We need a small foldable quadcopter camera drone for beginners and older children, flown indoors and outside in calm air. We build it for a large toy brand that reopens our price every year, so it has to be a cheap product with little hand work in it. Volume is 200,000 a year. We're a toy moulding shop: our tools simply open and shut, with no slides or side cores, and assembly is people at benches with simple tools.

The brand's data sheet already says 116 g ready to fly, 3.7 V, about 20 W in hover and 0.13 hours of flight, just under eight minutes. At 3.7 V it must still lift at least 1.2 times its own weight, or beginners will put it into the ground. Folded, with everything still on it, it must fit a space of 190 x 170 x 90 mm in the carton. It's flown from a 2.4 GHz handset and sends its picture to a phone over Wi-Fi. The user sets the camera by hand anywhere from level to straight down, and the drone has to stand on a floor and take off from there.

It should sense obstacles in front, behind and on both sides. The brand wants to sell a plainer version without that, from the same body, so the sensing has to come off without tools. The battery must also come out by hand, go in only the right way round, and charge from any 5 V USB supply. Leave something on the arms for a clip-on blade guard to hold. Children will push the arms past their stops and land hard, so think about that.

# The design

I start with weight, because it sets the rotors and the battery. The sheet says 116 g, or 1.14 N. My own tally is 30.8 g for body shells and screws, 52.4 g for four complete arms, 26.5 g for the battery, 14 g for the camera and its carrier, 6 g for boards and 5 g for the obstacle sensor: 134.7 g, or 1.32 N. I size the drives for the heavier figure.

**Lift from 20 W**

For a given lift, ideal hover power falls as rotor diameter grows. I take two-bladed rotors about 121 mm across. At 80 mm the same lift would take 121/80 = 1.5 times the power, some 30 W. Axes 190.6 mm apart in front, 181.4 mm behind and about 148 mm fore and aft leave 27 mm between the nearest discs.

I expect 0.5 N from each rotor at 7,700 rpm, on 4.5 mN m. A small coreless brushed motor, 7 x 20 mm, is the cheap choice and needs only a transistor and a diode to drive it. At 19,000 rpm per volt it gives 0.5 mN m per ampere, so driving the rotor directly would take 9 A. It stalls at 3.7 V / 0.5 ohm = 7.4 A, so it needs gears. With 7 teeth driving 40, the motor turns at 44,000 rpm and takes about 1.9 A. That needs 44,000/19,000 = 2.3 V plus 1.5 V lost in motor, leads and supply, or just over 3.8 V. At 3.7 V the rotors run slightly slower, and the four lift about 1.45 times the weight.

An upright motor with spur gears would make the pod at least 20 + 4.5 = 24.5 mm high. I lay the motor along the arm and turn the drive through a right angle with a crown gear, which keeps the pod to 14.9 mm. The gear lies over the pinion with its teeth down. Tooth force and rotor lift then both push it against the upper bush, and that face sets the mesh. The crown gear is acetal and the pinion PA6. The shaft is hardened 420 stainless, 1.46 mm in a 1.5 mm sintered bronze bush.

**Folding into the carton**

Fixed arms fail even with folded blades: the front pods alone span over 210 mm. Four arms folding at one level would have to lie side by side, a pod's width (21 mm) further out on each side. So I use two storeys. The front arms have their belly at 37.6 mm above the floor and fold rearward; the rear arms have theirs at 12.4 mm and fold forward beneath them, each through 112 degrees. A rear hub ends at 12.4 + 25 = 37.4 mm, so it passes under the front arm with 0.2 mm to spare. That is tight, and hinge play can use it up. Rear arms fold first. The blades swing freely on their posts and are laid back by hand.

Each hinge is a 4.2 mm pin moulded on the top shell, with its end in a socket in the chassis and a screw drawing the two together. Full lift on a fresh cell is about 0.57 N at 81 mm, or 46 N mm. If the pin took all of it as a cantilever, it would see 46/7.2 = 6.4 MPa, which is low for ABS. Springy tongues on the top shell drop into notches in the arm root and hold with about 130 mN m in front and 90 behind, against a rotor reaction of 9 at peak. Steel springs and balls would do the same with at least eight more pieces to fit.

**Shells that draw straight**

At 200,000 a year the plastic pieces are injection moulded, but for a few cut from sheet. ABS serves for the body, arms, trim and camera. The blades are PP, which bends in a crash, the legs rubbery TPU, and the hubs PA6, which bears the shaft's knurl. Walls are 0.9 to 1.15 mm. With no side cores, every opening must lie at a parting line or face the draw. The arm is therefore a channel open below with a screwed cover, the camera pod splits along its tilt axis, and the sensor's side ports are halved between lid and base. Two 3 mm pins and an open-topped window on each pod take the blade guard.

**Battery, camera and sensing**

Twenty watts for 0.13 h is 2.6 Wh, or 0.70 Ah at 3.7 V. A 600 mAh cell falls short at 0.11 h; 800 mAh gives 0.148 h to empty. The cell sits in a welded case that slides in from the tail on rails. Two bevels along its top admit it one way up only, and finger and thumb release the latch as they grip it. Its own board carries a micro USB socket, a charger set to 0.4 A and a lamp.

The camera turns on two axles between split barrels. A 1.5 mm rubber ring squeezed into a 1.25 mm gap holds the angle; a motor would add cost and weight for something the user sets by hand. The barrels' lower halves are one piece with the tray that carries the Wi-Fi module and a second, downward camera.

Four sensors set round the body would need four sockets to come off by hand. I put four infrared emitters and one receiver in a head on the back, with the ports at 72.6 mm, 10 mm above the front hubs. Its keyed neck pushes into crush ribs and a seven-pin socket, and a hand pulls it off.

**Wires and assembly**

Two 0.85 mm leads from each motor run along the arm, round the hinge tube and up to the flight board. Walls beside the battery bay keep the rear ones out of its path. The motors are alike; the board reverses the polarity for one diagonal.

The top shell gets its nose panel, then lies on its back for the power key, band with its window, and flight board. The arms drop on their pins, and the chassis closes everything with six screws. Power, light and video plugs go in through a window in the chassis floor before the camera tray covers it. Rotors, head and battery come last. There are 51 self-tapping screws, which is a lot of bench time, but a whole arm can be replaced. To keep hand work little, the arm covers must be welded on like the battery's case, leaving 35; whether the motors stand that is to be tested.

**Check against the brief**

- 116 g: missed, at about 134.7 g by my tally. Body walls and large rotors are where I would look first. I don't see 18.7 g there, so I ask the brand: may its sheet say 135 g, once a weighed sample bears that out?
- 0.13 h at 20 W: the power is met on paper, at 5.4 A x 3.7 V = 20 W. The time isn't shown: it uses 88 per cent of the cell, and the drone may reach its landing voltage of 3.3 V sooner. That is to be tested in flight; if it does, it needs a larger cell.
- Lift of 1.2 times weight at 3.7 V: 1.45 overall. I estimate the centre of mass 9 mm ahead of the rotors' centre, so the front pair has only about 1.3. That is under a tenth above the limit, on estimates, so it isn't settled: rotor thrust and balance are to be tested, and if they fall short, weight must come off the nose. Near 3.3 V little is left, so the flight board then lands the drone by itself.
- Folded space: met, at about 167 x 153 x 83 mm with blades laid back, head on, and the camera at its worst angle with the tab of its shipping film. But hinge play lets a rear hub rise by up to 0.185/8.15 x 81 = 1.8 mm, against 0.2 mm to spare, so it can rub. The front arms must sit higher or the rear hubs lower, and folding is then to be tested.
- Camera from level to straight down: met, with stops at 0 and 90 degrees.
- Standing on a floor: met by calculation at every tilt, and to be tested. On legs and feet 4 mm shorter, the camera's lower corner, 17.5 mm from its axis, would lift the nose by up to 1.3 mm between about 35 and 80 degrees, and a launch by hand puts a child's fingers beside bare blades. So the axis is 20.2 mm up, which leaves 20.2 - 17.5 = 2.7 mm at worst. The arm hinges sag: 0.185 mm of play along 8.15 mm of pin lets a leg 85 mm out rise by 1.9 mm. That leaves 0.8 mm.
- Four-way sensing, removable by hand: met in layout; sensing distance to be tested.
- Battery by hand, one way only: met. Turned end for end, its latch catches at the mouth of the bay.
- Charging from 5 V USB: met in layout. At 0.4 A, within the 0.5 A of a plain USB port, 800 mAh takes a little over two hours; the charger's heat in the closed case is to be tested.
- Handset and phone picture: radio and Wi-Fi are fitted; range to be tested.
- Guard holds, and tools without side cores: met.
- Abuse: not shown as a whole, and to be tested. I have dealt with two weak spots, but must still work out pushes on open arms and on folded rear ones, which have no pad, and a hard landing's upward blow on the hinges. At its stop alone, a folded front arm would yield from about 8 N at the hub; on ABS legs, a pod's floor would yield from about 12 N sideways at the foot. Children exceed both. So a pad on the top shell catches each folded front pod after 0.27 mm. The arm bends about 0.1 mm per newton at the hub, so the pad takes over at about 3 N. A TPU leg of about 25 MPa leans some 2 mm per newton and folds over at about 5 N, as PP would not.
- Little hand work: missed, with 51 screws. Welding the arm covers brings that to 35, if a trial shows that the motors stand it.
- Price: not costed, so it stays open until pieces, tools and bench time are priced.

**Next**

The model that follows still has its arm covers screwed on.

1. Before release: clear the rear hubs, work out hinges and stops, cost the drone, and test folding, lift, balance, flight time, standing, pushes, drops, charging, sensing distance and radio range.
2. Before release: try the welded arms.
3. Alongside: settle the weight with the brand.

design.py (build123d, millimetres) builds the pieces and their assembly, and ends with product, the parts list, where each made piece names the folder of its shop programs. Its other words: bodies: what moves as one, the first standing still; joins: how the copies of a body hold; joints: a tree, each at 0 in the pose drawn; after: joints that move first; holds_by: the pair that keeps a setting, or hand, or load; lifted: off the floor for this move; stops: copies that meet at the end of a range; couples: gears, screws, belts and cables; followers: pushed along until they touch; cables: drawn only; order: each copy with the way it comes from, and how far; show: about six seconds of the product at work; comes_out: pulls right out; bends: pressed aside as the other moves; limbs: a latch, tab or flap that bends as part of its piece; yearly: how many are made in a year; spec: the ratings, loads, sizes and flows of such a product; drives: what moves each axis; tools: tool points with their payload; balances: it walks, flies, swims or balances. Part 1 of 3:

FILE: design.py
"""Folding toy quadcopter with a tilting camera and an infrared obstacle head. The nose points to -y; its left side is +x."""
import math
from functools import cache

from build123d import *


# Outlines run anticlockwise as (x, y) or (x, y, corner radius); both() completes a half outline.
WALL, RIB, DRAFT = 1.05, 1.05, 1.0
GROUND = -4  # the floor that legs and feet stand on; it lies 2.7 mm under the camera's lowest corner
ROOF_WALL, TOP_WALL, HULL_WALL, TRAY_WALL, CAP_WALL, LENS_WALL, BODY_RIB = 1.12, 1.15, 1.15, 1.1, 0.9, 0.9, 1.2

# Thread-forming screws: diameter, length, pilot hole, clearance hole, counterbore, boss
BODY_SCREW = dict(d=1.7, length=5, pilot=1.35, clear=1.9, bore=3.7, boss=3.6)
SMALL_SCREW = dict(d=1.4, length=5, pilot=1.1, clear=1.6, bore=3.1, boss=3.1)
SHORT_SCREW = dict(SMALL_SCREW, length=4)
ROTOR_SCREW = dict(d=1.2, length=4, pilot=0.95, clear=1.4, bore=2.6)

# Arms: the origin lies on the rotor axis at the belly, and x points outward
FRONT_ROTOR, FRONT_SWEEP, FRONT_BELLY = (95.3, -55.3), -23, 33.6
REAR_ROTOR, REAR_SWEEP, REAR_BELLY = (90.7, 93.0), 30, 8.4
ARM_LENGTH, PIVOT_OFFSET, FOLD = 81, 5, 112
ARM_HALF, ARM_HEIGHT, ARM_WALL = 5.2, 14.1, 0.9
NECK_LOW, NECK_HIGH, RAMP_FROM, RAMP_TO, HEEL, STOP_RIB = 2.9, 11.05, -62, -58, -76, -69.7
KNUCKLE_R, PIN_D, PIN_SINK, HINGE_PLAY, HINGE_BOSS = 6, 4.2, 1.3, 0.2, 6.8
CAM_BAND, NIB_AT, NIB_R, NIB_DEPTH, NIB_FLANK, NIB_PRELOAD = 2.6, 206, 0.4, 0.58, 45, 0.07  # detent cam on the knuckle
NOTCHES = (NIB_AT, NIB_AT - FOLD)
POD_R, POD_TOP, POD_NOSE, POD_NOSE_R, POD_STEP = 10.7, 14.9, 5, 8.5, 7.5
GUARD_PINS, GUARD_PIN_D, GUARD_PIN_TOP = 33, 3, 13
VENTS, VENT_D = [(x, y) for x in (-25, -19.6, -14.2) for y in (-2.3, 2.3)], 2.5
COVER_VENTS = (-17.5, -21, -24.5, -34, -37.5, -41, -44.5, -48, -64.5, -68, -71.5)  # they let the motor's cooling air out and save weight
EAR, EAR_TOP, EAR_SEAT, MID_SCREW = (-12, 7.1), 3.8, 2.6, -54
POD_SCREW, POD_SEAT, POD_BOSS, LUG, FLOOR_RIB = (11.1, 0), 1.4, 2.6, (-3.2, 0.8), 3.4  # they fix and stiffen the pod's floor
RING_D, RING_BORE, RING_THICK, RING_PEGS = 18, 8.6, 1.05, [(0, -6.6), (0, 6.6)]
LEG_AT, LEG_TOP_D, LEG_FOOT_D, PEG_D = 3.6, 12.2, 6.4, 1.8
PEG_CIRCLE = 4.4
LEG_PEGS = [(PEG_CIRCLE * math.cos(math.radians(a)), PEG_CIRCLE * math.sin(math.radians(a))) for a in (0, 115, -115)]
RIB_PRESS, BUSH_PRESS, KNURL_PRESS, PINION_PRESS, GLUE_GAP = 0.1, 0.08, 0.08, 0.05, 0.08  # every press fit bites with ribs or a knurl

# Rotor drive: 7 x 20 coreless motor along the arm, and a crown gear that lies over its pinion
MOTOR_D, MOTOR_LENGTH, MOTOR_SHAFT, MOTOR_REACH, MOTOR_FACE, MOTOR_Z = 7, 20, 1, 4.5, -9.7, 7.8
CRADLES, MOTOR_NIP = (-11.7, -28), 0.04  # shell and cover grip the can near both its ends, and a dab of glue keeps it from turning
MODULE, PINION_TEETH, CROWN_TEETH, SHIFT, BACKLASH, TIP_CLEARANCE = 0.4, 7, 40, 0.45, 0.15, 0.18
PINION_TIP, PINION_ROOT, PINION_WIDTH, PINION_GAP, COLLAR_R, COLLAR_WIDTH = 1.92, 1.02, 2.4, 0.3, 1.95, 0.9
CROWN_IN, CROWN_OUT, CROWN_RIM, CROWN_HUB_D = 7.7, 8.8, 1.3, 3.3
BUSH_BORE, BUSH_D, BUSH_LENGTH, BUSH_RIBS, SHAFT_D, SHAFT_FOOT, END_FLOAT = 1.5, 4, 1.5, 6, 1.46, 0.7, 0.12
LOWER_BUSH, UPPER_BUSH = WALL, POD_TOP - WALL - BUSH_LENGTH
GEAR_KNURL, HUB_KNURL = (SHAFT_D + KNURL_PRESS, 5.8, 11.2), (1.4, 15.2, 18.9)  # diameter, from, to; the upper one passes through its bush

# Rotors: heights above the belly
HUB_FOOT, HUB_PLATE, BLADE_Z, CAP_Z, HUB_TOP, SHAFT_TOP = 15.3, 18.7, 20, 22.8, 25, 19.2
HUB_STEM_D, HUB_WIDTH, BLADE_PIVOT, POST_D, HUB_SEAT = 5.3, 7.4, 7.7, 3, 23.8
EYE_R, EYE_THICK, BLADE_SWING = 3.4, 2.6, 98
BLADE_PLAN = [(4.2, -3, 0), (7, -7.2, 3), (13, -7.9, 20), (53, -4.8, 1.5), (53, 4.2, 1.5), (13, 6.8, 20), (6, 6, 3), (4.2, 3, 0)]
# station, half chord, height of the chord's middle, pitch angle, camber, thickness
BLADE_ROWS = [(-17, 9, 0.8, 19, 0.9, 1.2), (-3, 9, 0.8, 19, 0.9, 1.2), (11, 8.6, 0.8, 18, 0.9, 1.05), (25, 7.7, 0.7, 16, 0.8, 0.9),
              (39, 6.5, 0.55, 13.5, 0.6, 0.85), (53, 5.4, 0.4, 11, 0.45, 0.8), (67, 4.4, 0.25, 9, 0.3, 0.8)]

# Top shell
CROWN_TOP, CROWN_AT, CROWN_ALONG, CROWN_ACROSS = 57, -14, 385, 78
RIM_Z, WAIST_Z, SKIRT_Z, SHELF_Z, SHOULDER_Z = 44.7, 31.7, 20.3, 32.5, 45
WING_BLEND, TAIL_ROUND, GROOVE_DEPTH, PANEL_BEVEL, PANEL_ROUND = 7, 1.5, 0.45, 0.6, 2
NOSE_LOW = [(0, -67.4, 100), (14.3, -66.3, 6), (29.9, -33.2, 8), (32.1, -13.3, 2), (19.4, -2.5, WING_BLEND), (18.7, 3, 0), (10, 3.5, 0)]
NOSE_HIGH = [(0, -59.3, 100), (16.6, -58.3, 6), (28.6, -33.2, 8), (29.6, -25.7, 2), (18.4, -4.1, WING_BLEND), (17, 3, 0), (10, 3.5, 0)]
# station, half width at the skirt and at the shoulder, and the crease where the shoulder meets the crown
SPINE_ROWS = [(-12, 20.1, 19.4, 18.9, 54.7), (8, 20.1, 19.4, 17.9, 54.3), (28, 19.9, 19.1, 15.4, 53.2), (48, 18.4, 17.3, 12.6, 51), (68, 16.3, 15.1, 10.4, 47.6)]
TAIL = [(66.3, 10, 0), (65.9, 33.3, 12), (61, 58, 0)]
BULGE, BULGE_EDGE_Z, BULGE_SLOPE = [(14, 30, 0), (28.9, 39.2, 2), (28.9, 56.6, 4), (23.6, 61.9, 14), (15.6, 65, 0)], 28.6, 0.37
PANEL, PANEL_SINK, NOSE_CUT = [(28.9, -71), (15.2, -47.2, 15), (11.4, -33, 4)], 0.7, -53.3
PANEL_PEGS = [(-9, -49), (9, -49), (-6, -38), (6, -38)]
BAND_RIM = [(0, -68.9, 120), (20.8, -67.2, 7.5), (29.9, -33.2, 0)]
BAND_TOP, BAND_END = [(-72, 46.8), (-53, 47.3), (-33.2, 49.2)], -33.2
WINDOW_TOP = [(-72, 51.2), (-61, 51.1), (-52, 48.9)]
KEY_Y, KEY_R, KEY_END, KEY_NECK, KEY_GAP, KEY_ROOT = 9.3, 4, 15.6, 5.4, 0.45, 22.5
Y_GROOVE = [(0, 27.9, 0), (10.2, 23.7, 0), (10.7, 24.9, 0), (1, 30.8, 0), (0.65, 47.4, 0)]
NOSE_SCREW, ROOF_RIB, DETENT_ROOTS, DETENT_WIDTHS = (19.2, -41.2), (38.5, 43), (53.6, 31.7), (5.6, 8.4)
GUSSET_DEPTH, GUSSET_FLARE = 4, 52  # beside the root of each front detent tab
FOLD_PAD, FOLD_PAD_Z = (12, 57.5, 18.2, 62.5, 0.5), (30, 43)  # it catches a folded front pod 0.27 mm past its stop
GRIP_HALF, GRIP_FRONT, GRIP_TOP, GRIP_RIBS = 8.5, 57, 42, (59, 61, 63, 65)  # finger and thumb reach the battery through notches in the tail

# Chassis
KEEL = [(18.7, -31, 4), (18.7, 28, 150), (15.8, 65.6, 1.5)]
BELLY_Z, REAR_SHELF_Z, FLOOR_Z, NOTCH_Z, CHIN_Z, TRAY_END = 8.5, 9.4, 15.3, 19.3, 36.6, 20.4
CHIN_PAD, CHIN_PAD_Z, CHIN_TEETH, CHIN_PITCH = [(0, -63, 60), (16, -61, 4), (17, -28, 0)], 36.1, 16, 1.85
FLOOR_WINDOWS = [(11, -28.6, -2.6), (16, -12.8, -2.2), (16, -28.6, -19.2), (8.4, 4, 18), (15.5, 4.2, 10)]  # half width, from, to
RAIL_X, RAILS, BELLY_VENTS, CHIN_VENTS = 12, [(11.5, 15), (42, 66)], range(26, 54, 4), range(-49, -35, 4)
INLET_HALF, INLET_TOP = 11, 30.5
BAY_WALL, BAY_WALL_TOP = [(0.2, 33.5), (1.2, 42.5)], 29  # gap to the bay and station at each end of the wall beside the battery
FOOT = (15.2, 51.3, 2.4, 10.4)
TRAY_SCREWS, TRAY_SEAT, TRAY_BOSS = [(s * 13, y) for s in (-1, 1) for y in (-16, 1)], 6.3, 7.5

# Battery
PACK_HALF, PACK_FRONT, PACK_REAR, PACK_LOW, PACK_SEAM, PACK_TOP, PACK_WALL, PACK_PLAY = 14, 12.8, 66.2, 17, 24, 31, 1.05, 0.2
PACK_KEY, LATCH_HALF, LATCH_ROOT, BARB_Y, BARB_DEPTH, LATCH_LIFT = 2.2, 10.8, 51, 64.6, 1, 1.5
PACK_STOP_X, PACK_STOP_Y = 11, PACK_FRONT - 0.15
CELL, CELL_AT = (25, 42, 9), (41.5, 19.3)  # with the protection circuit at its front end
PACK_BOARD, PACK_BOARD_Y, CELL_LEADS, CHARGE_LAMP = (25.4, 11.6, 0.8), PACK_FRONT + 1.1, (5, -3), 8.5
CONTACT_X, CONTACT_Y, CONTACT_Z, CONTACT_WIDTH, CONTACT_THICK, CONTACT_RADIUS = 5, PACK_FRONT - 12.3, 19.2, 3.6, 0.3, 0.9
CONTACT_RUNS, CONTACT_BENDS, SOLDER_EYE = (3.9, 6.6, 9, 1), (50, 55), (1.1, -2.6)

# Camera: the origin lies on the tilt axis, and the lens looks along -y
TILT_AT, TILT_POSE, TILT_RANGE, TILT_KEY, TILT_KEY_R = (-52, 16.2), 10, 90, 2, 5
FACE = [(11.1, -9.7, 1.5), (11.6, 2.2, 2), (14.3, 11.5, 0.8), (10.8, 15.6, 0.8)]
CAMERA_FRONT, CAMERA_BACK, BULKHEAD, MASK_THICK, GLASS_THICK, FILM_THICK = 14.7, 8, 11, 1.05, 0.25, 0.1
UPPER_PANE = [(1.05, 6.9, 0.3), (9.8, 3.9, 0.3), (12.1, 11.2, 0.3), (10.2, 13.4, 0.3), (1.05, 13.4, 0.3)]
LOWER_PANE = [(9.2, -7.7, 1), (9.2, 0.5, 1), (0, 3.8, 0.5)]
LENS_Z, LENS_D, DUMMY_LENS, CAMERA_SCREWS, CAMERA_SEAT = -3.2, 7, (7.3, 9), [(-6.5, 10.5), (6.5, 10.5)], -1.2
FINS, FIN_PITCH, FIN_FRONT, CAMERA_VENTS = 8, 2.03, 8.6, range(-6, 7, 4)
TRUNNION_R, TRUNNION_END, TRUNNION_GROOVE, AXLE_R, O_RING_X = 8, 19.9, 17.5, 3, 23.4
BARREL_R, BARREL_IN, BARREL_OUT, DOME_R, DOME_TIP = 10, 20.2, 27.2, 7.3, 30.7
CARRIER = [(20.9, -38.3, 1.5), (20.9, -52, 0), (25.2, -52, 0), (25.2, -32.3, 2.5), (18.2, -27.3, 1.5), (18.2, 20.2, 1.5)]
TRAY_LOW, FORK_LOW, FORK_TOP, FORK_SEAT = 4.8, 7.6, 19.2, 18
FORK_SCREWS = [(s * x, y) for s in (-1, 1) for x, y in ((23.6, -59.5), (22.4, -34.3))]
# slots in the tray's floor (from x, to x, y)
TRAY_SLOTS = [*[(-6, 6, y) for y in (-22, -18, -14, -2, 2)], *[(-15.8, 15.8, y) for y in (-10, -6)], (-19, -7, -34),
              *[(s * x, s * 15.8, y) for s in (1, -1) for x, y in ((10.3, -22), (7, 7), (7, 11), (7, 15))]]
VIDEO, VIDEO_Y, DOWN_CAMERA_Y, MODULE_SIDE, WIFI_ANTENNA = (19, 28, 3), -10, 12, 8.5, (7, -33.6)

# Obstacle head: station, half width of the flat, radius of the sides
HEAD_ROWS, HEAD_Z = [(-32.3, 8, 6.6), (-9.1, 9, 7), (6, 8, 5.7)], 68.6
HEAD_Y, NECK, NECK_FOOT, PORT_D, DOME_D = -9.1, (18, 9.4), 52.6, 4.4, 4.6
NECK_KEY, NECK_KEY_TOP, PIN_TIPS, SOCKET_HEIGHT = 1.6, 56.3, 53.2, 10.3  # the pins end inside the neck
HEAD_SCREWS, HEAD_SEAT, HEAD_BOARD_Z, HEAD_BOARD = [(6.6, -0.6), (-6.6, -23.6)], 63.7, 64.7, (20, -27.4, 2.6, 0.6)
HEADER_Y, HEADER_PINS, HEADER_PITCH, EMITTER_LEGS, RECEIVER_LEGS = -7.6, 7, 2, 7.2, -1.5

# Flight board and light board
BOARD_Z, BOARD = 45.2, (28, -20, 37, 0.6)
BOARD_SCREWS, BOARD_PROP = [(-11.3, -1.5), (11.3, -1.5), (0, 33.5)], (-4.6, -18)
MOTOR_SOCKETS = {"front left": (10.3, -12.3), "front right": (-10.3, -12.3), "rear left": (10.3, 33), "rear right": (-10.3, 33)}
LIGHT_SOCKET, VIDEO_SOCKET, POWER_SOCKET = (-8, -17.5), (7.4, -17.5), (0, -16.5)  # they face down through the window in the chassis's floor
BAROMETER, ANTENNA, ANTENNA_WAY, ANTENNA_LENGTH, ANTENNA_DROP = (9, 13), (-4.6, 35.6), 106, 27.5, 2
SWITCH_HEIGHT, SWITCH_TRAVEL, PLUG_HEIGHT, PLUG_PITCH, POWER_PLUG, POWER_PITCH = 5, 0.25, 5.7, 1.25, (6.2, 3, 11), 3
LIGHT_BOARD, LIGHT_Y, LIGHT_FOOT, LIGHT_LEADS = (22, 13.6, 0.6), -56, 38.2, [(-6.25, 3.8), (-3.75, 3.8)]


def slope(height, angle=DRAFT):
    return abs(height) * math.tan(math.radians(angle))


def polar(radius, angle, about=(0, 0)):
    return about[0] + radius * math.cos(math.radians(angle)), about[1] + radius * math.sin(math.radians(angle))


def both(half):
    return [*half, *[(-p[0], *p[1:]) for p in reversed(half) if p[0]]]


def oblong(x0, y0, x1, y1, r=0):
    (x0, x1), (y0, y1) = sorted((x0, x1)), sorted((y0, y1))
    return [(x0, y0, r), (x1, y0, r), (x1, y1, r), (x0, y1, r)]


def inset(outline, by):
    """The outline with its sides moved inward, by one distance or by one for each side."""
    by = by if isinstance(by, list) else [by] * len(outline)
    corners, moved = [Vector(*p[:2]) for p in outline], []
    for k, here in enumerate(corners):
        a, b = (here - corners[k - 1]).normalized(), (corners[(k + 1) % len(corners)] - here).normalized()
        turn = a.cross(b).Z
        point = here + (b * by[k - 1] - a * by[k]) / turn
        r = outline[k][2] if len(outline[k]) > 2 else 0
        moved.append((point.X, point.Y, r and max(r - math.copysign(1, turn) * by[k], 0.2)))
    return moved


def contour(outline, z=0, plane=Plane.XY):
    """The outline as a wire with its corners rounded."""
    corners, runs, edges = [Vector(*p[:2], z) for p in outline], [], []
    for k, here in enumerate(corners):
        r = outline[k][2] if len(outline[k]) > 2 else 0
        a, b = (corners[k - 1] - here).normalized(), (corners[(k + 1) % len(corners)] - here).normalized()
        half = math.radians(a.get_angle(b)) / 2
        runs.append([here + a * (r / math.tan(half)), here + (a + b).normalized() * (r / math.sin(half) - r), here + b * (r / math.tan(half))] if r else [here])
    for run, following in zip(runs, runs[1:] + runs[:1]):
        edges += [Edge.make_three_point_arc(*run)] if len(run) > 1 else []
        edges.append(Edge.make_line(run[-1], following[0]))
    return plane * Wire(edges)


def prism(outline, z0, z1, draft=0, plane=Plane.XY):
    """The outline at z0 drawn out to z1; it narrows on the way by the draft angle, or widens if that is negative."""
    if not draft:
        return Solid.extrude(Face(contour(outline, z0, plane)), plane.z_dir * (z1 - z0))
    return Solid.make_loft([contour(outline, z0, plane), contour(inset(outline, slope(z1 - z0, draft)), z1, plane)], ruled=True)


def across(profile, half=70):
    """A side profile (y, z) drawn out across the aircraft."""
    return prism(profile, -half, half, plane=Plane.YZ)


def lengthwise(profile, y0=-100, y1=100):
    """A front profile (x, z) drawn out along y."""
    return prism(profile, -y1, -y0, plane=Plane.XZ)


def block(x0, y0, z0, x1, y1, z1):
    return prism(oblong(x0, y0, x1, y1), z0, z1)


def rib(x0, y0, x1, y1, tip, root):
    """A rib with this outline at its tip, which thickens toward its root."""
    return prism(oblong(x0, y0, x1, y1), tip, root, -0.6)


def post(at, d, z0, z1, draft=0, plane=Plane.XY):
    """A round post of diameter d at z0; it narrows toward z1 by the draft angle, or widens if that is negative."""
    base = Plane(plane.from_local_coords((*at, z0)), x_dir=plane.x_dir, z_dir=plane.z_dir * math.copysign(1, z1 - z0))
    return Solid.make_cone(d / 2, d / 2 - slope(z1 - z0, draft), abs(z1 - z0), base) if draft else Solid.make_cylinder(d / 2, abs(z1 - z0), base)


def turned(profile, axis=Axis.Z):
    """A half section revolved: (radius, z) about Z, or (x, radius) about X."""
    return Solid.revolve(Face(contour(profile, plane=Plane.XZ if axis == Axis.Z else Plane.XY)), 360, axis)


def lead_in(at, d, z, way, size=0.3, plane=Plane.XY):
    """The chamfer at the mouth of a hole that runs from z the given way."""
    return post(at, d + 2 * size + 0.2, z - way * 0.1, z + way * (size + 0.05), 45, plane)


def pilot(screw, at, face, seat, plane=Plane.XY):
    """The pilot hole that starts at face, for a screw whose head bears at seat."""
    way = math.copysign(1, face - seat)
    return post(at, screw["pilot"], face - way * 0.1, seat + way * (screw["length"] + 0.7), plane=plane)


def counterbore(screw, at, outside, seat, face, plane=Plane.XY):
    way = math.copysign(1, face - seat)
    return [post(at, screw["bore"], seat, outside - way, -0.6, plane), post(at, screw["clear"], seat - way * 0.1, face + way * 0.1, plane=plane)]


def well(screw, at, outside, face, plane=Plane.XY, wall=RIB):
    """The tube round a counterbore."""
    return post(at, screw["bore"] + 2 * wall, face, outside, -0.6, plane)


def pair(solid):
    return [solid, solid.mirror(Plane.YZ)]


def at_height(part):
    """The part drawn at its height over the floor; two mirrorings move the drawing itself, so that the part and its limbs share one frame."""
    return part.mirror(Plane.XY).mirror(Plane.XY.offset(-GROUND / 2))


def one(shape):
    return shape.solids()[0] if len(shape.solids()) == 1 else Compound(shape.solids())


# Where the arms stand: frame, hand (1 where the rotor turns clockwise), hub angle and the swing of its two blades
ARMS = {
    "front left": (Location((*FRONT_ROTOR, FRONT_BELLY), (0, 0, FRONT_SWEEP)), 1, 72, (-70, 32)),
    "front right": (Location((-FRONT_ROTOR[0], FRONT_ROTOR[1], FRONT_BELLY), (0, 0, 180 - FRONT_SWEEP)), -1, 7, (-57, 47)),
    "rear left": (Location((*REAR_ROTOR, REAR_BELLY), (0, 0, REAR_SWEEP)), -1, 58, (55, 77)),
    "rear right": (Location((-REAR_ROTOR[0], REAR_ROTOR[1], REAR_BELLY), (0, 0, 180 - REAR_SWEEP)), 1, 59, (41, 25)),
}
PIVOT = (-ARM_LENGTH, PIVOT_OFFSET)


def on_arm(name, x, y, z=0):
    """A point of the clockwise arm, as it lies on the named arm."""
    place, hand = ARMS[name][:2]
    return tuple((place * Location((x, hand * y, z))).position)


FRONT_HINGE, REAR_HINGE = on_arm("front left", *PIVOT)[:2], on_arm("rear left", *PIVOT)[:2]
HINGES = [((s * x, y), belly) for (x, y), belly in ((FRONT_HINGE, FRONT_BELLY), (REAR_HINGE, REAR_BELLY)) for s in (1, -1)]
THRUST = NECK_LOW - 0.05
HINGE_SEAT, CAM_R = THRUST - PIN_SINK - 1, KNUCKLE_R - slope(NECK_HIGH - NECK_LOW)
# the direction in which the wall from the heel to the knuckle faces
HEEL_FACES = math.degrees(math.atan2(-ARM_HALF - PIVOT[1], HEEL - PIVOT[0]) - math.acos((KNUCKLE_R - 0.1) / math.hypot(HEEL - PIVOT[0], ARM_HALF + PIVOT[1])))


def on_knuckle(outline, angle):
    """An outline (outward, along the rim, corner radius) laid at this angle about the pivot of the clockwise arm."""
    return [(*polar(v, angle + 90, polar(u, angle, PIVOT)), r) for u, v, r in outline]


def laid_on(name, outline):
    """An outline drawn on the clockwise arm, as it lies on the named arm."""
    return [(*on_arm(name, x, y)[:2], r) for x, y, r in outline][::ARMS[name][1]]


def vee(gap, radius, back):
    """The nib of a detent or its notch, reaching further in by gap."""
    flank = math.radians(NIB_FLANK)
    apex = CAM_R - NIB_DEPTH - NIB_R * (1 / math.cos(flank) - 1) - gap
    return [(apex, 0, radius), (back, (apex - back) / math.tan(flank), 0), (back, (back - apex) / math.tan(flank), 0)]


# ---------------------------------------------------------------- body

def crown_z(x, y):
    return CROWN_TOP - x ** 2 / (2 * CROWN_ACROSS) - (y - CROWN_AT) ** 2 / (2 * CROWN_ALONG)


def crown(drop=0):
    """All that lies under the doubly curved back of the aircraft, lowered by drop."""
    sections = []
    for y in (-80, 0, 80):
        top, edge = crown_z(0, y) - drop, crown_z(40, y) - drop * 1.12
        a, b, c, d = (40, y, edge), (-40, y, edge), (-40, y, 5), (40, y, 5)
        sections.append(Wire([Edge.make_bezier(a, (0, y, 2 * top - edge), b), Edge.make_line(b, c), Edge.make_line(c, d), Edge.make_line(d, a)]))
    return Solid.make_loft(sections)


@cache
def nose_form(wall=0):
    """The nose and the wings over the front hinges."""
    lean = [1.18, 1.02, 1.02, 1.3, 1, 1]
    by = [wall * k for k in (*lean, 1, *lean[::-1])]
    low, high = inset(both(NOSE_LOW), by), inset(both(NOSE_HIGH), by)
    return Solid.make_loft([contour(inset(low, -slope(RIM_Z - 30)), 30), contour(low, RIM_Z), contour(high, 58)], ruled=True)


def spine_form(wall):
    sections = []
    for y, skirt, shoulder, x, z in SPINE_ROWS:
        top = crown_z(0, y) + 2.5
        half = [(skirt + 0.2, 13, 0), (shoulder, SHOULDER_Z, 3), (shoulder + (x - shoulder) * (top - SHOULDER_Z) / (z - SHOULDER_Z), top, 0)]
        sections.append(contour(inset(both(half), wall), -y, Plane.XZ))
    with BuildPart() as spine:
        add(Solid.make_loft(sections))
        add(across(inset([(-30, 10), *TAIL, (-30, TAIL[-1][1])], wall)), mode=Mode.INTERSECT)
        fillet([e for e in spine.edges() if e.bounding_box().min.Y > TAIL[-1][0] - 3 and abs(e.center().X) > 3], TAIL_ROUND - wall)
    return spine.solid()


def bulge_form(wall):
    """The covers of the rear hinges."""
    edge = BULGE[1][0]
    roof = both([(40, 5), (40, BULGE_EDGE_Z - BULGE_SLOPE * (40 - edge)), (13, BULGE_EDGE_Z + BULGE_SLOPE * (edge - 13))])
    with BuildPart() as bulge:
        add(prism(inset(both(BULGE), wall * BODY_RIB / TOP_WALL - slope(SKIRT_Z - 15)), 15, 40, DRAFT))
        add(lengthwise(inset(roof, wall)), mode=Mode.INTERSECT)
        if not wall:
            fillet([e for e in bulge.edges() if e.bounding_box().min.Z > SKIRT_Z + 5 and abs(e.center().X) > 17], 1.2)
    return bulge.solid()


def panel_outline(by=0):
    return inset(both(PANEL), by)


@cache
def top_form(wall=0):
    """The body of the top shell, wall under its skin."""
    with BuildPart() as form:
        pads = pair(prism(inset(oblong(*FOLD_PAD), wall), FOLD_PAD_Z[0], FOLD_PAD_Z[1] - wall, DRAFT))
        add([nose_form(wall * WALL / TOP_WALL), spine_form(wall), bulge_form(wall), *pads])
        add(crown(wall * ROOF_WALL / TOP_WALL), mode=Mode.INTERSECT)
        add(prism(panel_outline(-wall), 48, 62, -6) - crown(PANEL_SINK + WALL + wall), mode=Mode.SUBTRACT)
        if not wall:
            on_crown = [e for e in form.edges() if abs(e.center().Z - crown_z(e.center().X, e.center().Y)) < 0.1]
            chamfer([e for e in on_crown if e.center().Y < PANEL[-1][1] + 2 and abs(e.center().X) < 20], PANEL_BEVEL)
    return form.solid()


SEAM = [(-9, RIM_Z), (-8.8, FRONT_BELLY + NECK_LOW - HINGE_PLAY), (-2.4, FRONT_BELLY + NECK_LOW - HINGE_PLAY), (-2.1, WAIST_Z), (25.2, WAIST_Z), (27.8, SKIRT_Z), (90, SKIRT_Z)]


def under_top_shell():
    return across([(-90, 0), (-90, BAND_TOP[0][1]), *BAND_TOP, (BAND_END + 0.1, RIM_Z), *SEAM, (90, 0)])


def nose_opening():
    return across([(-90, 40), (NOSE_CUT - 0.2, 40), (NOSE_CUT + 0.3, 65), (-90, 65)])


def arm_slots(name, z0, z1):
    """What the neck of an arm sweeps, from stop to stop."""
    half, gap = ARM_HALF - slope(NECK_LOW), 0.03
    folded = lambda x, y: polar(math.hypot(x, y), FOLD + math.degrees(math.atan2(y, x)))
    sweep = [(3, -PIVOT_OFFSET - half - gap), (26, -PIVOT_OFFSET - half - gap), polar(34, FOLD / 2), folded(26, half - PIVOT_OFFSET + gap), folded(3, half - PIVOT_OFFSET + gap), (0, 0)]
    outline = [on_arm(name, PIVOT[0] + x, PIVOT[1] + y)[:2] for x, y in sweep][::ARMS[name][1]]
    return pair(prism(outline, z0, z1, -0.6))


def bay_mouth(z0, z1):
    return one(prism(oblong(-PACK_HALF - PACK_PLAY, 61, PACK_HALF + PACK_PLAY, 90), z0, z1, -0.6) & under_pack_key(-PACK_PLAY))


def under_pack_key(by=0):
    """All that lies under the two bevels along the battery's top, which let it into its bay one way up only"""
    reach = PACK_HALF + PACK_TOP - PACK_KEY - by * math.sqrt(2)
    return lengthwise([(-reach, 0), (reach, 0), (0, reach)])


def finger_notch():
    """Over the battery's grip ribs; the board's cooling air leaves through it"""
    half = GRIP_HALF + slope(PACK_TOP - 15, 0.6)
    return lengthwise(both([(half, 15, 0), (GRIP_HALF - slope(GRIP_TOP - PACK_TOP, 0.6), GRIP_TOP, 2.5)]), GRIP_FRONT, 90)


def neck_outline(by=0):
    return inset(oblong(-NECK[0] / 2, HEAD_Y - NECK[1] / 2, NECK[0] / 2, HEAD_Y + NECK[1] / 2, 1.6), by)


def head_socket():
    """The pocket for the neck of the head, with a lead-in, eight crush ribs and a key that lets it in one way round only"""
    foot, play = slope(60 - NECK_FOOT), 0.12
    x, y = (size / 2 - foot + 0.7 - RIB_PRESS / 2 + 0.01 for size in NECK)
    ribs = [post((s * u, HEAD_Y + t * v), 1.4, NECK_FOOT - 0.1, NECK_FOOT + 3, DRAFT) for s in (1, -1) for t in (1, -1) for u, v in ((x, 1.8), (5.5, y))]
    key = prism(oblong(-NECK_KEY / 2, HEAD_Y - NECK[1], NECK_KEY / 2, HEAD_Y - NECK[1] / 2 + 1.2), NECK_KEY_TOP, NECK_FOOT - 0.1, -DRAFT)
    return one(prism(neck_outline(foot - play), NECK_FOOT, 60, -DRAFT) + prism(neck_outline(0.2), NECK_KEY_TOP - 0.3, 58, -35) - ribs - key)


def detent_tab(name, root, width):
    """A springy tab whose nib drops into the notches of an arm's knuckle and holds it with about 130 mN m in front and 90 behind; it is drawn unbent"""
    tip, half, back = ARMS[name][0].position.Z + NECK_HIGH - CAM_BAND, width / 2, CAM_R + 0.45 + BODY_RIB
    laid = lambda outline: laid_on(name, on_knuckle(outline, NIB_AT))
    rows = [(CAM_R + 0.45, tip), (CAM_R - NIB_DEPTH, root), (CAM_R - NIB_DEPTH - 0.3, 60)]
    tab = Solid.make_loft([contour(laid(oblong(face, -half - slope(z - tip, 0.6), back + slope(z - tip, 0.6), half + slope(z - tip, 0.6))), z) for face, z in rows], ruled=True)
    return pair(one(tab + prism(laid(vee(NIB_PRELOAD - slope(CAM_BAND, 0.6), NIB_R, CAM_R + 0.6)), tip, root + 1, -0.6)))


def detent_gussets():
    """They flank the root of each front tab, and spread the sideways thrust of the notches over the roof"""
    foot, sections = DETENT_ROOTS[0] - GUSSET_DEPTH, []
    for rise in (0, GUSSET_DEPTH + 3):
        half, grow = DETENT_WIDTHS[0] / 2 - 0.2 + slope(rise, GUSSET_FLARE), slope(rise, 0.6)
        sections.append(contour(laid_on("front left", on_knuckle(oblong(CAM_R - grow, -half, CAM_R + RIB + grow, half), NIB_AT)), foot + rise))
    return pair(Solid.make_loft(sections, ruled=True))


def hinge_pin(at, belly):
    """The pin, and over the knuckle the ribs that take the lift and tie the pin to the walls"""
    (x, y), shoulder, half, side = at, belly + NECK_HIGH + HINGE_PLAY, BODY_RIB / 2, math.copysign(1, at[0])
    return [post(at, PIN_D, belly + THRUST - PIN_SINK, 60, -DRAFT), rib(x - half, y - 3.6, x + half, y + 3.6, shoulder, 60), rib(x, y - half, x + side * 12, y + half, shoulder, 60)]


def antenna_clip():
    """A slotted lug that holds the antenna's end away from the board"""
    at, z = ANTENNA_LENGTH - 7.5, BOARD_Z - ANTENNA_DROP
    lug = rib(at, -1.6, at + RIB, 1.6, z - 0.8, 60) - prism(oblong(at - 1, -0.32, at + 3, 0.32), z + 0.32, z - 2, -6)
    return Location(ANTENNA, ANTENNA_WAY) * one(lug)


KEY_PEG, KEY_FOOT = (0, KEY_ROOT + 2), crown_z(0, KEY_ROOT) - ROOF_WALL - 0.45


def key_outline(grow, z0, z1):
    return one(post((0, KEY_Y), 2 * (KEY_R + grow), z0, z1) + block(-KEY_NECK / 2 - grow, KEY_Y, z0, KEY_NECK / 2 + grow, KEY_END + grow / 3, z1))


def make_top_shell():
    with BuildPart() as shell:
        add(top_form())
        add([top_form(TOP_WALL), under_top_shell(), nose_opening()], mode=Mode.SUBTRACT)
        add([*arm_slots("front left", RIM_Z, FRONT_BELLY), bay_mouth(PACK_TOP + PACK_PLAY, 15)], mode=Mode.SUBTRACT)
        # hinge pins, bosses, the socket of the head, and the ribs that guide the battery's top
        inside = [solid for at, belly in HINGES for solid in hinge_pin(at, belly)]
        inside += pair(post(NOSE_SCREW, BODY_SCREW["boss"], RIM_Z, 60, -DRAFT))
        inside += [post(at, SHORT_SCREW["boss"] + 0.4, BOARD_Z + BOARD[3], 60, -0.6) for at in BOARD_SCREWS]
        bay_top = PACK_TOP + PACK_PLAY
        ramp = across([(ROOF_RIB[1] - 3.2, bay_top - 0.1), (ROOF_RIB[1] + 1, bay_top - 0.1), (ROOF_RIB[1] + 1, bay_top + 2)])
        inside += [rib(-BODY_RIB / 2, ROOF_RIB[0], BODY_RIB / 2, ROOF_RIB[1], bay_top, 60) - ramp, *pair(rib(GRIP_HALF, GRIP_FRONT + 4, GRIP_HALF + BODY_RIB, 70, bay_top, 55))]
        # a post backs the flight board where its plugs are pushed in
        inside += [post(BOARD_PROP, 2, BOARD_Z + BOARD[3], 60, -0.6), antenna_clip()]
        inside += [prism(inset(both(Y_GROOVE), -0.6), 48, 58) - crown(ROOF_WALL + GROOVE_DEPTH)]  # keeps the wall's thickness under the groove
        inside += [*detent_tab("front left", DETENT_ROOTS[0], DETENT_WIDTHS[0]), *detent_tab("rear left", DETENT_ROOTS[1], DETENT_WIDTHS[1]), *detent_gussets()]
        inside += [prism(neck_outline(-BODY_RIB), NECK_FOOT - BODY_RIB, 60, -DRAFT), post(KEY_PEG, PEG_D - GLUE_GAP, KEY_FOOT - 1.4, 60), post(KEY_PEG, 3.4, KEY_FOOT, 60)]
        add([solid & (top_form(TOP_WALL / 2) + block(-26, 40, 5, 26, 55, SKIRT_Z)) for solid in inside])
        holes = [pilot(BODY_SCREW, at, belly + THRUST - PIN_SINK, belly + HINGE_SEAT) for at, belly in HINGES]
        holes += pair(pilot(BODY_SCREW, NOSE_SCREW, RIM_Z, RIM_Z - 1.5))
        holes += [pilot(SHORT_SCREW, at, BOARD_Z + BOARD[3], BOARD_Z) for at in BOARD_SCREWS]
        holes += [*[post(at, PEG_D, 50, 58) for at in PANEL_PEGS], prism(both([(13.6, -46.8, 1), (11.9, -40.2, 1)]), 50, 58),
                  prism(oblong(-6.8, -51.6, 6.8, -45, 1), 50, 58), prism(oblong(-3.8, -42, 3.8, -34.4, 1), 50, 58)]
        holes += [head_socket(), block(-7.5, HEADER_Y - 1.5, 50, 7.5, HEADER_Y + 1.5, 54), finger_notch()]
        add(holes, mode=Mode.SUBTRACT)
        # the opening of the power key, and the Y-shaped groove behind it
        add(key_outline(KEY_GAP, 54.2, 58), mode=Mode.SUBTRACT)
        add(prism(both(Y_GROOVE), 48, 58) - crown(GROOVE_DEPTH), mode=Mode.SUBTRACT)
    return at_height(shell.part)


def make_power_key():
    with BuildPart() as key:
        add(key_outline(0, KEY_FOOT + 0.6, 58) & crown())
        add(post((0, KEY_Y), 5, 55, 58) & crown(-0.25))
        # the springy arm under the shell, its eye, and the stem that reaches the switch
        add([block(-KEY_NECK / 2, KEY_END - 2, KEY_FOOT - RIB, KEY_NECK / 2, KEY_END, KEY_FOOT + 0.8), block(-2.2, KEY_END - 2, KEY_FOOT - RIB, 2.2, KEY_PEG[1] + 2.2, KEY_FOOT)])
        add(post((0, KEY_Y), 2.2, BOARD_Z + BOARD[3] + SWITCH_HEIGHT + 0.02, KEY_FOOT + 0.8, -DRAFT))
        add(post(KEY_PEG, PEG_D, 50, 58), mode=Mode.SUBTRACT)
    return at_height(key.part)


def under_line(points, lift=0):
    return across([(points[0][0], 30), *[(y, z + lift) for y, z in points], (points[-1][0], 30)])


def band_outline(by=0):
    """The rim of the nose, carried on behind the band's ends."""
    (x0, y0, _), (x1, y1, _) = BAND_RIM[1:]
    return inset(both([*BAND_RIM[:2], (x1 + (x1 - x0) * 0.15, y1 + (y1 - y0) * 0.15, 0)]), by)


@cache
def band_form(wall=0):
    with BuildPart() as form:
        add(prism(band_outline(wall - slope(1, 6)), RIM_Z - 1, 52, 6))
        add(under_line([*BAND_TOP[:2], (2 * BAND_END - BAND_TOP[1][0], 2 * BAND_TOP[2][1] - BAND_TOP[1][1])], -wall), mode=Mode.INTERSECT)
    return form.solid()


def make_nose_band():
    with BuildPart() as band:
        add(band_form())
        fillet([e for e in band.edges() if e.bounding_box().min.Z > RIM_Z and e.center().Y < -35 and (abs(e.center().X) > 1 or e.center().Y < -66)], 0.5)
        add([band_form(WALL), block(-40, -80, 40, 40, 0, RIM_Z), block(-40, BAND_END - 0.05, 40, 40, 0, 60)], mode=Mode.SUBTRACT)
        # the middle is open but for two ears, which the bosses of the nose screws locate
        x, y = NOSE_SCREW
        add(prism(both([(12.5, -63.2, 4), (20.3, y - 4, 0), (x - 3.2, y - 3, 2), (x - 3.2, y + 3.2, 2), (24.6, y + 3.2, 0), (28, -30, 0)]), 40, 55), mode=Mode.SUBTRACT)
        add(pair(post(NOSE_SCREW, BODY_SCREW["boss"] + 0.3, 40, 55)), mode=Mode.SUBTRACT)
    return band.part


def make_light_window():
    with BuildPart() as window:
        add(nose_form() & under_line(WINDOW_TOP))
        add([nose_form(1.1), under_line(BAND_TOP), block(-40, NOSE_CUT - 0.2, 20, 40, 20, 60)], mode=Mode.SUBTRACT)
    return window.part


def panel_form(wall=0):
    with BuildPart() as form:
        add(nose_form(wall) & crown(PANEL_SINK + wall) & block(-22, -90, RIM_Z, 22, -30, 70))
        fillet([e for e in form.edges() if e.center().Y < -50 and e.bounding_box().min.Z > RIM_Z + 3], PANEL_ROUND - wall)
    return form.solid()


def make_nose_panel():
    with BuildPart() as panel:
        add(panel_form() - panel_form(WALL))
        add(prism(panel_outline(0.1), 45, 60), mode=Mode.INTERSECT)
        add(under_line(WINDOW_TOP, 0.25), mode=Mode.SUBTRACT)
        add(block(-40, NOSE_CUT - 0.2, 40, 40, 0, 60) & crown(PANEL_SINK + WALL), mode=Mode.SUBTRACT)
        add([post(at, PEG_D - GLUE_GAP, crown_z(*at) - 3.6, crown_z(*at) - PANEL_SINK - WALL / 2) for at in PANEL_PEGS])
    return panel.part


@cache
def hull_form(wall=0):
    """The body of the chassis, wall under its skin: keel, chin and the shelves under the hinges."""
    underside = [(-40, NOTCH_Z), (-23.4, NOTCH_Z), (-22, FLOOR_Z), (TRAY_END, FLOOR_Z), (TRAY_END + 0.2, BELLY_Z), (80, BELLY_Z), (80, 50), (-40, 50)]
    rim = both([*BAND_RIM[:2], (*BAND_RIM[2][:2], 8), *NOSE_LOW[3:]])
    chin = [(-75, 41.9), (-60.5, CHIN_Z), (-37, CHIN_Z), (-31.5, SHELF_Z), (10, SHELF_Z), (10, 52), (-75, 52)]
    with BuildPart() as form:
        add(prism(inset(both(KEEL), wall + slope(1, 2)), BELLY_Z - 1, 46, -2) & across(inset(underside, wall)))
        add(prism(inset(rim, wall - slope(2, 2)), RIM_Z + 2, 30, 2) & across(inset(chin, wall)))
        add(prism(inset(both(CHIN_PAD), wall), CHIN_PAD_Z + wall, 40, -20))
        add(prism(inset(both(BULGE), wall - slope(2)), SKIRT_Z + 2, REAR_SHELF_Z + wall, DRAFT))
    return form.solid()


def over_chassis():
    return across([(-90, 70), (-90, RIM_Z), *SEAM, (90, 70)])


def chassis_openings():
    step = prism(oblong(-16, 15, 16, 23, 1.5), BELLY_Z + HULL_WALL + 0.3, NOTCH_Z, -DRAFT)  # open to the camera tray
    thumb = prism(oblong(-GRIP_HALF, GRIP_FRONT, GRIP_HALF, 80, 2.5), BELLY_Z - 2, PACK_LOW, -DRAFT)
    return [step, thumb, over_chassis(), bay_mouth(PACK_LOW - PACK_PLAY, 30), *arm_slots("rear left", REAR_BELLY + NECK_LOW - HINGE_PLAY, 30),
            *arm_slots("front left", FRONT_BELLY + NECK_LOW - HINGE_PLAY, 50), block(-40, -20, FRONT_BELLY + NECK_LOW - HINGE_PLAY, 40, -5, 50)]


def air_inlet():
    """A notch in the keel's front wall, behind the camera"""
    return prism(oblong(-INLET_HALF, KEEL[0][1] - 2, INLET_HALF, KEEL[0][1] + 3), INLET_TOP, NOTCH_Z - 1, -DRAFT)


# Screws through the chassis: place, outer face, seat of the head, top of the boss
CHASSIS_SCREWS = [(at, belly + SHELF_Z - FRONT_BELLY, belly + HINGE_SEAT, belly + THRUST) for at, belly in HINGES]

CHASSIS_SCREWS += [((s * NOSE_SCREW[0], NOSE_SCREW[1]), CHIN_Z, RIM_Z - 1.5, RIM_Z) for s in (1, -1)]


def make_chassis():
    with BuildPart() as chassis:
        add(hull_form())
        add([hull_form(HULL_WALL), *chassis_openings()], mode=Mode.SUBTRACT)
        for k in range(CHIN_TEETH):
            x = (k - (CHIN_TEETH - 1) / 2) * CHIN_PITCH
            front = CHIN_PAD[0][1] - 0.5 + (CHIN_PAD[1][1] - CHIN_PAD[0][1]) * (x / CHIN_PAD[1][0]) ** 2
            add(prism(oblong(x - 0.45, front, x + 0.45, front + 1.5), CHIN_PAD_Z + 0.1, 38.6, -3) + across([(front - 1.2, 38.6), (front, CHIN_PAD_Z + 0.1), (front + 0.5, 38.6)], 0.44).translate((x, 0, 0)))
        x, y, width, length = FOOT
        add(pair(one(prism(oblong(x - width / 2, y - length / 2, x + width / 2, y + length / 2, 0.8), BELLY_Z + 0.5, GROUND, 2)
                     & across(oblong(y - length / 2 + 0.3, GROUND, y + length / 2 - 0.3, 20, 1.2)) + block(-30, 0, GROUND + 2, 30, 80, 20))))
        # bosses, collars round the rear screws' heads, the tray's posts, battery bay and the slots of the light board
        side, rail = PACK_HALF + PACK_PLAY, PACK_LOW - 0.1
        inside = [post(at, HINGE_BOSS, top, outside, -DRAFT) for at, outside, _, top in CHASSIS_SCREWS[:4]]
        add([post(at, HINGE_BOSS - 0.7, outside, REAR_SHELF_Z + 0.5, -DRAFT) for at, outside, _, _ in CHASSIS_SCREWS[2:4]])
        inside += [well(BODY_SCREW, at, outside, top, wall=HULL_WALL) for at, outside, _, top in CHASSIS_SCREWS[4:]]
        add([post(at, SMALL_SCREW["boss"], TRAY_BOSS, FLOOR_Z + 0.3, -0.6) for at in TRAY_SCREWS])
        # a cheek keeps each contact from turning on its screw, and runs on to the battery's stop, so that the leaf doesn't twist the floor
        cheek, end = CONTACT_X + CONTACT_WIDTH / 2 + 0.1, PACK_STOP_Y - BODY_RIB / 2
        stay = [(cheek, CONTACT_Y - 1.8), (cheek + BODY_RIB, CONTACT_Y - 1.8), (cheek + BODY_RIB, CONTACT_Y + 1.55), (PACK_STOP_X + 1.3, end), (PACK_STOP_X, end), (cheek, CONTACT_Y + 1.8)]
        inside += [*pair(post((CONTACT_X, CONTACT_Y), 3.9, CONTACT_Z, FLOOR_Z, -DRAFT)), *pair(prism(stay, CONTACT_Z + 0.8, FLOOR_Z, -0.6))]
        ramp = across([(RAILS[0][1] - 2, rail + 0.1), (RAILS[0][1] + 0.5, rail - 0.9), (RAILS[0][1] + 0.5, rail + 0.1)])
        inside += [s for y0, y1 in RAILS for s in pair(one(rib(RAIL_X, y0, RAIL_X + BODY_RIB, y1, rail, BELLY_Z) - ramp))]
        inside += pair(rib(PACK_STOP_X, PACK_STOP_Y - BODY_RIB, 19.5, PACK_STOP_Y, PACK_SEAM, FLOOR_Z))
        inside += pair(prism([(side + 0.15, 22), (19.5, 28), (19.5, 30), (side + 0.15, 24)], PACK_LOW + 3, BELLY_Z, -0.6))  # they funnel the battery in
        # ahead of each rear detent tab a wall keeps the slack of the motor leads out of the battery's way; it is splayed to lead the battery in
        bay_wall = [*[(side + gap + RIB, y) for gap, y in BAY_WALL], *[(side + gap, y) for gap, y in BAY_WALL[::-1]]]
        wall_foot = block(side + RIB + 0.1, BAY_WALL[0][1], BELLY_Z, KEEL[1][0], BAY_WALL[1][1], REAR_SHELF_Z + HULL_WALL)  # it runs into the hinge's shelf
        inside += [*pair(prism(bay_wall, BAY_WALL_TOP, BELLY_Z, -0.6)), *pair(wall_foot)]
        # the rear arms stop against a buttress when open, and against a post at the end of the slot when folded
        heel, high = KNUCKLE_R - 0.1 - slope(NECK_LOW), REAR_BELLY + NECK_LOW + 4.5
        buttress = lambda by: laid_on("rear left", on_knuckle(inset(oblong(heel, 7.4, heel + 4.4, 11.8), by), HEEL_FACES))
        inside += pair(one(prism(buttress(0), BELLY_Z, high, 0.6) - prism(buttress(BODY_RIB), BELLY_Z + 2.5, high + 1, -0.6)))
        inside += pair(prism(laid_on("rear left", on_knuckle(oblong(9.4, ARM_HALF - PIVOT_OFFSET, 11.4, 2.4), FOLD)), BELLY_Z, high, 0.6))
        half, thick = LIGHT_BOARD[0] / 2, LIGHT_BOARD[2]
        inside += pair(prism(oblong(half - 1.2, LIGHT_Y - thick - 1.35, half + 1.35, LIGHT_Y + 1.35), 41, CHIN_PAD_Z, -0.6))
        add([solid & hull_form(HULL_WALL / 2) for solid in inside])
        # tabs that line the top shell's skirt up
        add(pair(rib(17.1, 7, 18.4, 9, WAIST_Z + 1.5, FLOOR_Z + 0.5)))
        holes = [s for at, outside, seat, top in CHASSIS_SCREWS for s in counterbore(BODY_SCREW, at, outside, seat, top)]
        holes += [s for at, belly in HINGES for s in (post(at, PIN_D + 0.15, belly + THRUST - PIN_SINK, belly + THRUST + 1), lead_in(at, PIN_D + 0.15, belly + THRUST, -1))]
        holes += [pilot(SHORT_SCREW, at, TRAY_BOSS, TRAY_SEAT) for at in TRAY_SCREWS]
        holes += pair(pilot(SHORT_SCREW, (CONTACT_X, CONTACT_Y), CONTACT_Z, CONTACT_Z + CONTACT_THICK))
        holes += [block(-half - 0.1, LIGHT_Y - thick - 0.1, LIGHT_FOOT, half + 0.1, LIGHT_Y + 0.1, 42)]
        bridges = pair(prism(inset(stay, -0.15), FLOOR_Z - 2, NOTCH_Z + 3))
        holes += [s for reach, y0, y1 in FLOOR_WINDOWS for s in (prism(oblong(-reach, y0, reach, y1, 1.5), FLOOR_Z - 1, NOTCH_Z + 2) - bridges).solids()]
        # slots under the chin and the battery let cooling air through and save weight
        holes += [prism(oblong(-11.3, y - 1.35, 11.3, y + 1.35, 1), BELLY_Z - 1, BELLY_Z + 2) for y in BELLY_VENTS]
        holes += [prism(oblong(-14.5, y - 1.4, 14.5, y + 1.4, 1), CHIN_PAD_Z - 1, CHIN_PAD_Z + 2) for y in CHIN_VENTS]
        holes += [prism(oblong(2.4 - half, LIGHT_Y - 3, half - 2.4, LIGHT_Y + 4.3, 1), CHIN_PAD_Z - 1, CHIN_PAD_Z + 2)]
        holes += [*pair(prism(oblong(18.2, -57, 20.7, -46, 1), CHIN_Z - 1, CHIN_Z + 2)), air_inlet()]
        add(holes, mode=Mode.SUBTRACT)
    return chassis.part


# ---------------------------------------------------------------- arms

def under_arm(lift=0):
    """All that lies under the belly line of an arm."""
    line = [(-110, NECK_LOW), (RAMP_FROM, NECK_LOW), (RAMP_TO, 0), (40, 0)]
    kink = lift * math.tan(math.atan2(NECK_LOW, RAMP_TO - RAMP_FROM) / 2)
    return lengthwise([(-110, -30), *[(x + kink, z + lift) for x, z in line], (40, -30)], -40, 40)


def pod_nose(wall=0):
    """The socket for a propeller guard at the outer end of the pod."""
    turn = math.degrees(math.acos((POD_R - 0.15 - POD_NOSE_R) / POD_NOSE))
    near, tip = polar(POD_R - 0.15 - wall, turn), POD_NOSE + POD_NOSE_R / math.cos(math.radians(turn)) - wall / math.cos(math.radians(turn))
    return [(0, -4, 0), (near[0], -near[1], 0), (tip, 0, POD_NOSE_R - wall), (*near, 0), (0, 4, 0)]


@cache
def arm_form(wall=0):
    """The body of the clockwise arm, wall under its skin."""
    outline = [(HEEL, -ARM_HALF, 2), (-5, -ARM_HALF, 0), (-5, ARM_HALF, 0), (PIVOT[0], ARM_HALF, 0), (*polar(KNUCKLE_R - 0.1, HEEL_FACES, PIVOT), 0)]
    plan = inset(outline, [wall - slope(1)] * 3 + [-1.5 * bool(wall), wall])
    side = [(-100, -5), (0, -5), (0, ARM_HEIGHT), (RAMP_TO, ARM_HEIGHT), (RAMP_FROM, NECK_HIGH), (-100, NECK_HIGH)]
    with BuildPart() as form:
        add(prism(plan, -1, 16, DRAFT) & lengthwise(inset(side, wall), -20, 20))
        if not wall:
            edge = ARM_HALF - slope(ARM_HEIGHT)
            add(prism(both([(edge + 4.5, ARM_HEIGHT - 5), (edge - 1.4, ARM_HEIGHT + 0.9)]), -100, 0, plane=Plane.YZ) + block(-100, -20, -5, 0, 20, ARM_HEIGHT - 4), mode=Mode.INTERSECT)
        add(post(PIVOT, 2 * (KNUCKLE_R - wall + slope(NECK_LOW + 1)), -1, NECK_HIGH - wall, DRAFT))
        top = POD_TOP - wall * WALL / ARM_WALL
        add(turned([(0, -1), (POD_R - wall + slope(1), -1), (POD_R - wall - slope(ARM_HEIGHT), ARM_HEIGHT - 0.3 - 0.5 * wall), (POD_R - 1.1 - 0.6 * wall, top), (0, top)]))
        add(prism(pod_nose(wall), -1, POD_STEP - wall, DRAFT))
    return form.solid()


def arm_notches():
    """Open from below: the notches for the cover's ears and lugs, and the knuckle's skirt where the leads leave."""
    ears = [prism(oblong(EAR[0] - 2.75, s * 3.8, EAR[0] + 2.75, s * 10), EAR_TOP, -2, -DRAFT) - post((0, 0), 2 * POD_R + 0.3, -3, 5) for s in (1, -1)]
    fan = [polar(3.6, 78, PIVOT), polar(12, 78, PIVOT), polar(14, 150, PIVOT), polar(12, 222, PIVOT), polar(3.6, 222, PIVOT), polar(4.4, 186, PIVOT), polar(4.4, 150, PIVOT), polar(4.4, 114, PIVOT)]
    lugs = [block(LUG[0] - 0.1, s * 8, -2, LUG[1] + 0.1, s * 12, WALL) for s in (1, -1)]
    return [*ears, *lugs, prism(fan, NECK_HIGH - CAM_BAND, 0, -DRAFT)]


def bush_seat(floor, mouth):
    """The seat of a bush with its lead-in; it grips by crush ribs, so that its wall isn't stretched"""
    way = math.copysign(1, mouth - floor)
    ribs = [post(polar((BUSH_D - BUSH_PRESS) / 2 + 0.4, 360 * k / BUSH_RIBS), 0.8, floor - way, mouth + 2 * way) for k in range(BUSH_RIBS)]
    return [one(post((0, 0), BUSH_D + 0.08, floor, mouth + way, -DRAFT) - ribs), lead_in((0, 0), BUSH_D - BUSH_PRESS, mouth, -way)]


COVER_SCREWS = [EAR, (EAR[0], -EAR[1]), (MID_SCREW, 0)]
MOTOR_AXIS = Plane((0, 0, MOTOR_Z), x_dir=(0, 1, 0), z_dir=(1, 0, 0))


def motor_room(d):
    return post((0, 0), d, -40, MOTOR_FACE, plane=MOTOR_AXIS)


def pod_screw_pocket(grow=0):
    """The pocket for the head of the pod screw, open to the cover's edge."""
    r = SHORT_SCREW["bore"] / 2 + grow
    return prism([(POD_SCREW[0] - r, -r, r - 0.05), (15, -r, 0), (15, r, 0), (POD_SCREW[0] - r, r, r - 0.05)], POD_SEAT + grow / 2, -2, -0.6)


def ear_outline(side, radius, root):
    (x, y), r = EAR, radius - 0.05
    half = [(x - radius, root, 0), (x + radius, root, 0), (x + radius, y + radius, r), (x - radius, y + radius, r)]
    return [(u, side * v, c) for u, v, c in half][::side]


@cache
def make_arm_shell_cw():
    with BuildPart() as arm:
        add(arm_form())
        pin = turned([(0, POD_STEP - 0.5), (GUARD_PIN_D / 2, POD_STEP - 0.5), (GUARD_PIN_D / 2 - 0.1, GUARD_PIN_TOP, 0.6), (0, GUARD_PIN_TOP)])
        add([Pos(*polar(POD_R - 0.3, s * GUARD_PINS)) * pin for s in (1, -1)])
        add([prism([(x, y, r and r - 0.15) for x, y, r in ear_outline(s, 1.65, 4.6)], EAR_TOP, 10, DRAFT) for s in (1, -1)])
        add(prism(oblong(-10.4, -6.6, -6, 6.6, 0.6), -1, ARM_HEIGHT - 0.4, DRAFT))
        add([arm_form(ARM_WALL), under_arm(), *arm_notches()], mode=Mode.SUBTRACT)
        # hinge tube with its spoke and the ribs behind the cam's notches, screw boss, motor cradles and the seat of the upper bush
        inside = [post(PIVOT, HINGE_BOSS, NECK_LOW, NECK_HIGH - 0.4, -0.6), rib(PIVOT[0] + 3, ARM_HALF - 1.2, PIVOT[0] + 5.6, ARM_HALF - 0.2, NECK_LOW + 2, NECK_HIGH - 0.4)]
        inside += [prism(on_knuckle(oblong(3, -1.1, CAM_R - 0.4, 1.1), a), NECK_HIGH - CAM_BAND, NECK_HIGH - 0.4, -0.6) for a in NOTCHES]
        foot = NECK_LOW + WALL + 0.15  # a strut and a bulkhead back the walls where they meet the stops; a notch holds the leads
        inside += [prism(on_knuckle(oblong(3, -RIB / 2, 12, RIB / 2), -66), foot, NECK_HIGH - 0.6, -0.6) & arm_form(ARM_WALL / 2)]
        inside += [rib(STOP_RIB - RIB / 2, -4.6, STOP_RIB + RIB / 2, 4.6, foot, NECK_HIGH - 0.4) - block(STOP_RIB - 2, 0, 0, STOP_RIB + 2, 2, foot + 0.9)]
        inside += [post((MID_SCREW, 0), SMALL_SCREW["boss"], EAR_TOP, ARM_HEIGHT - 0.4, -0.6)]
        cheeks = prism(oblong(-40, -MOTOR_D / 2 - 0.02, 0, MOTOR_D / 2 + 0.02), MOTOR_Z, 0, -DRAFT)
        inside += [rib(x - RIB / 2, -4.5, x + RIB / 2, 4.5, MOTOR_Z - 0.8, ARM_HEIGHT - 0.5) - motor_room(MOTOR_D + 0.03) - cheeks for x in CRADLES]
        inside += [post((0, 0), BUSH_D + 2 * WALL + 0.1, UPPER_BUSH, POD_TOP - 0.5, -DRAFT)]
        # under the guard's socket a screw boss and two ribs bear on the pod's floor, and take the landing load from the leg
        nose = [post(POD_SCREW, SMALL_SCREW["boss"], POD_BOSS, POD_TOP, -0.6), rib(POD_NOSE + POD_NOSE_R - 1.85, -3.3, 14, 3.3, POD_BOSS + 0.1, POD_STEP)]
        nose += [rib(9.5, -RIB / 2, 12, RIB / 2, WALL, POD_TOP).rotate(Axis.Z, s * GUARD_PINS) for s in (1, -1)]
        add([*inside, *[solid & arm_form(ARM_WALL / 2) for solid in nose]])
        holes = [post(PIVOT, PIN_D + 0.52, NECK_HIGH + 0.1, NECK_LOW - 0.1, DRAFT), lead_in(PIVOT, PIN_D + 0.52, NECK_HIGH, -1)]
        holes += [*bush_seat(UPPER_BUSH + BUSH_LENGTH, UPPER_BUSH), post((0, 0), 3, 10, 16)]
        holes += [*[pilot(SHORT_SCREW, at, EAR_TOP, EAR_SEAT) for at in COVER_SCREWS[:2]], post((MID_SCREW, 0), SMALL_SCREW["pilot"], 0, ARM_HEIGHT - 1.4)]
        holes += [pilot(SHORT_SCREW, POD_SCREW, POD_BOSS, POD_SEAT)]
        holes += [post(at, VENT_D, ARM_HEIGHT - 1.2, 16) for at in VENTS] + [post(at, PEG_D, 13, 16) for at in RING_PEGS]
        holes += [post(polar(6.65, a + b), 3.9, 13, 16) for a in (0, 180) for b in (-45, 0, 45)]  # under the ring, to save weight
        holes += [prism(on_knuckle(vee(0, 0.25, CAM_R + 0.5), a), NECK_HIGH - CAM_BAND - 0.1, NECK_HIGH + 1) for a in NOTCHES]
        # the window that a guard's hook catches in is open at the top, so that it needs no side core
        holes += [prism(oblong(POD_NOSE + POD_NOSE_R - 0.85, -2.9, 16, 2.9), 3.4, POD_STEP + 1, -DRAFT)]
        add(holes, mode=Mode.SUBTRACT)
    return arm.part


def make_arm_shell_ccw():
    with BuildPart() as arm:
        add(make_arm_shell_cw())
        mirror(about=Plane.XZ, mode=Mode.REPLACE)
    return arm.part
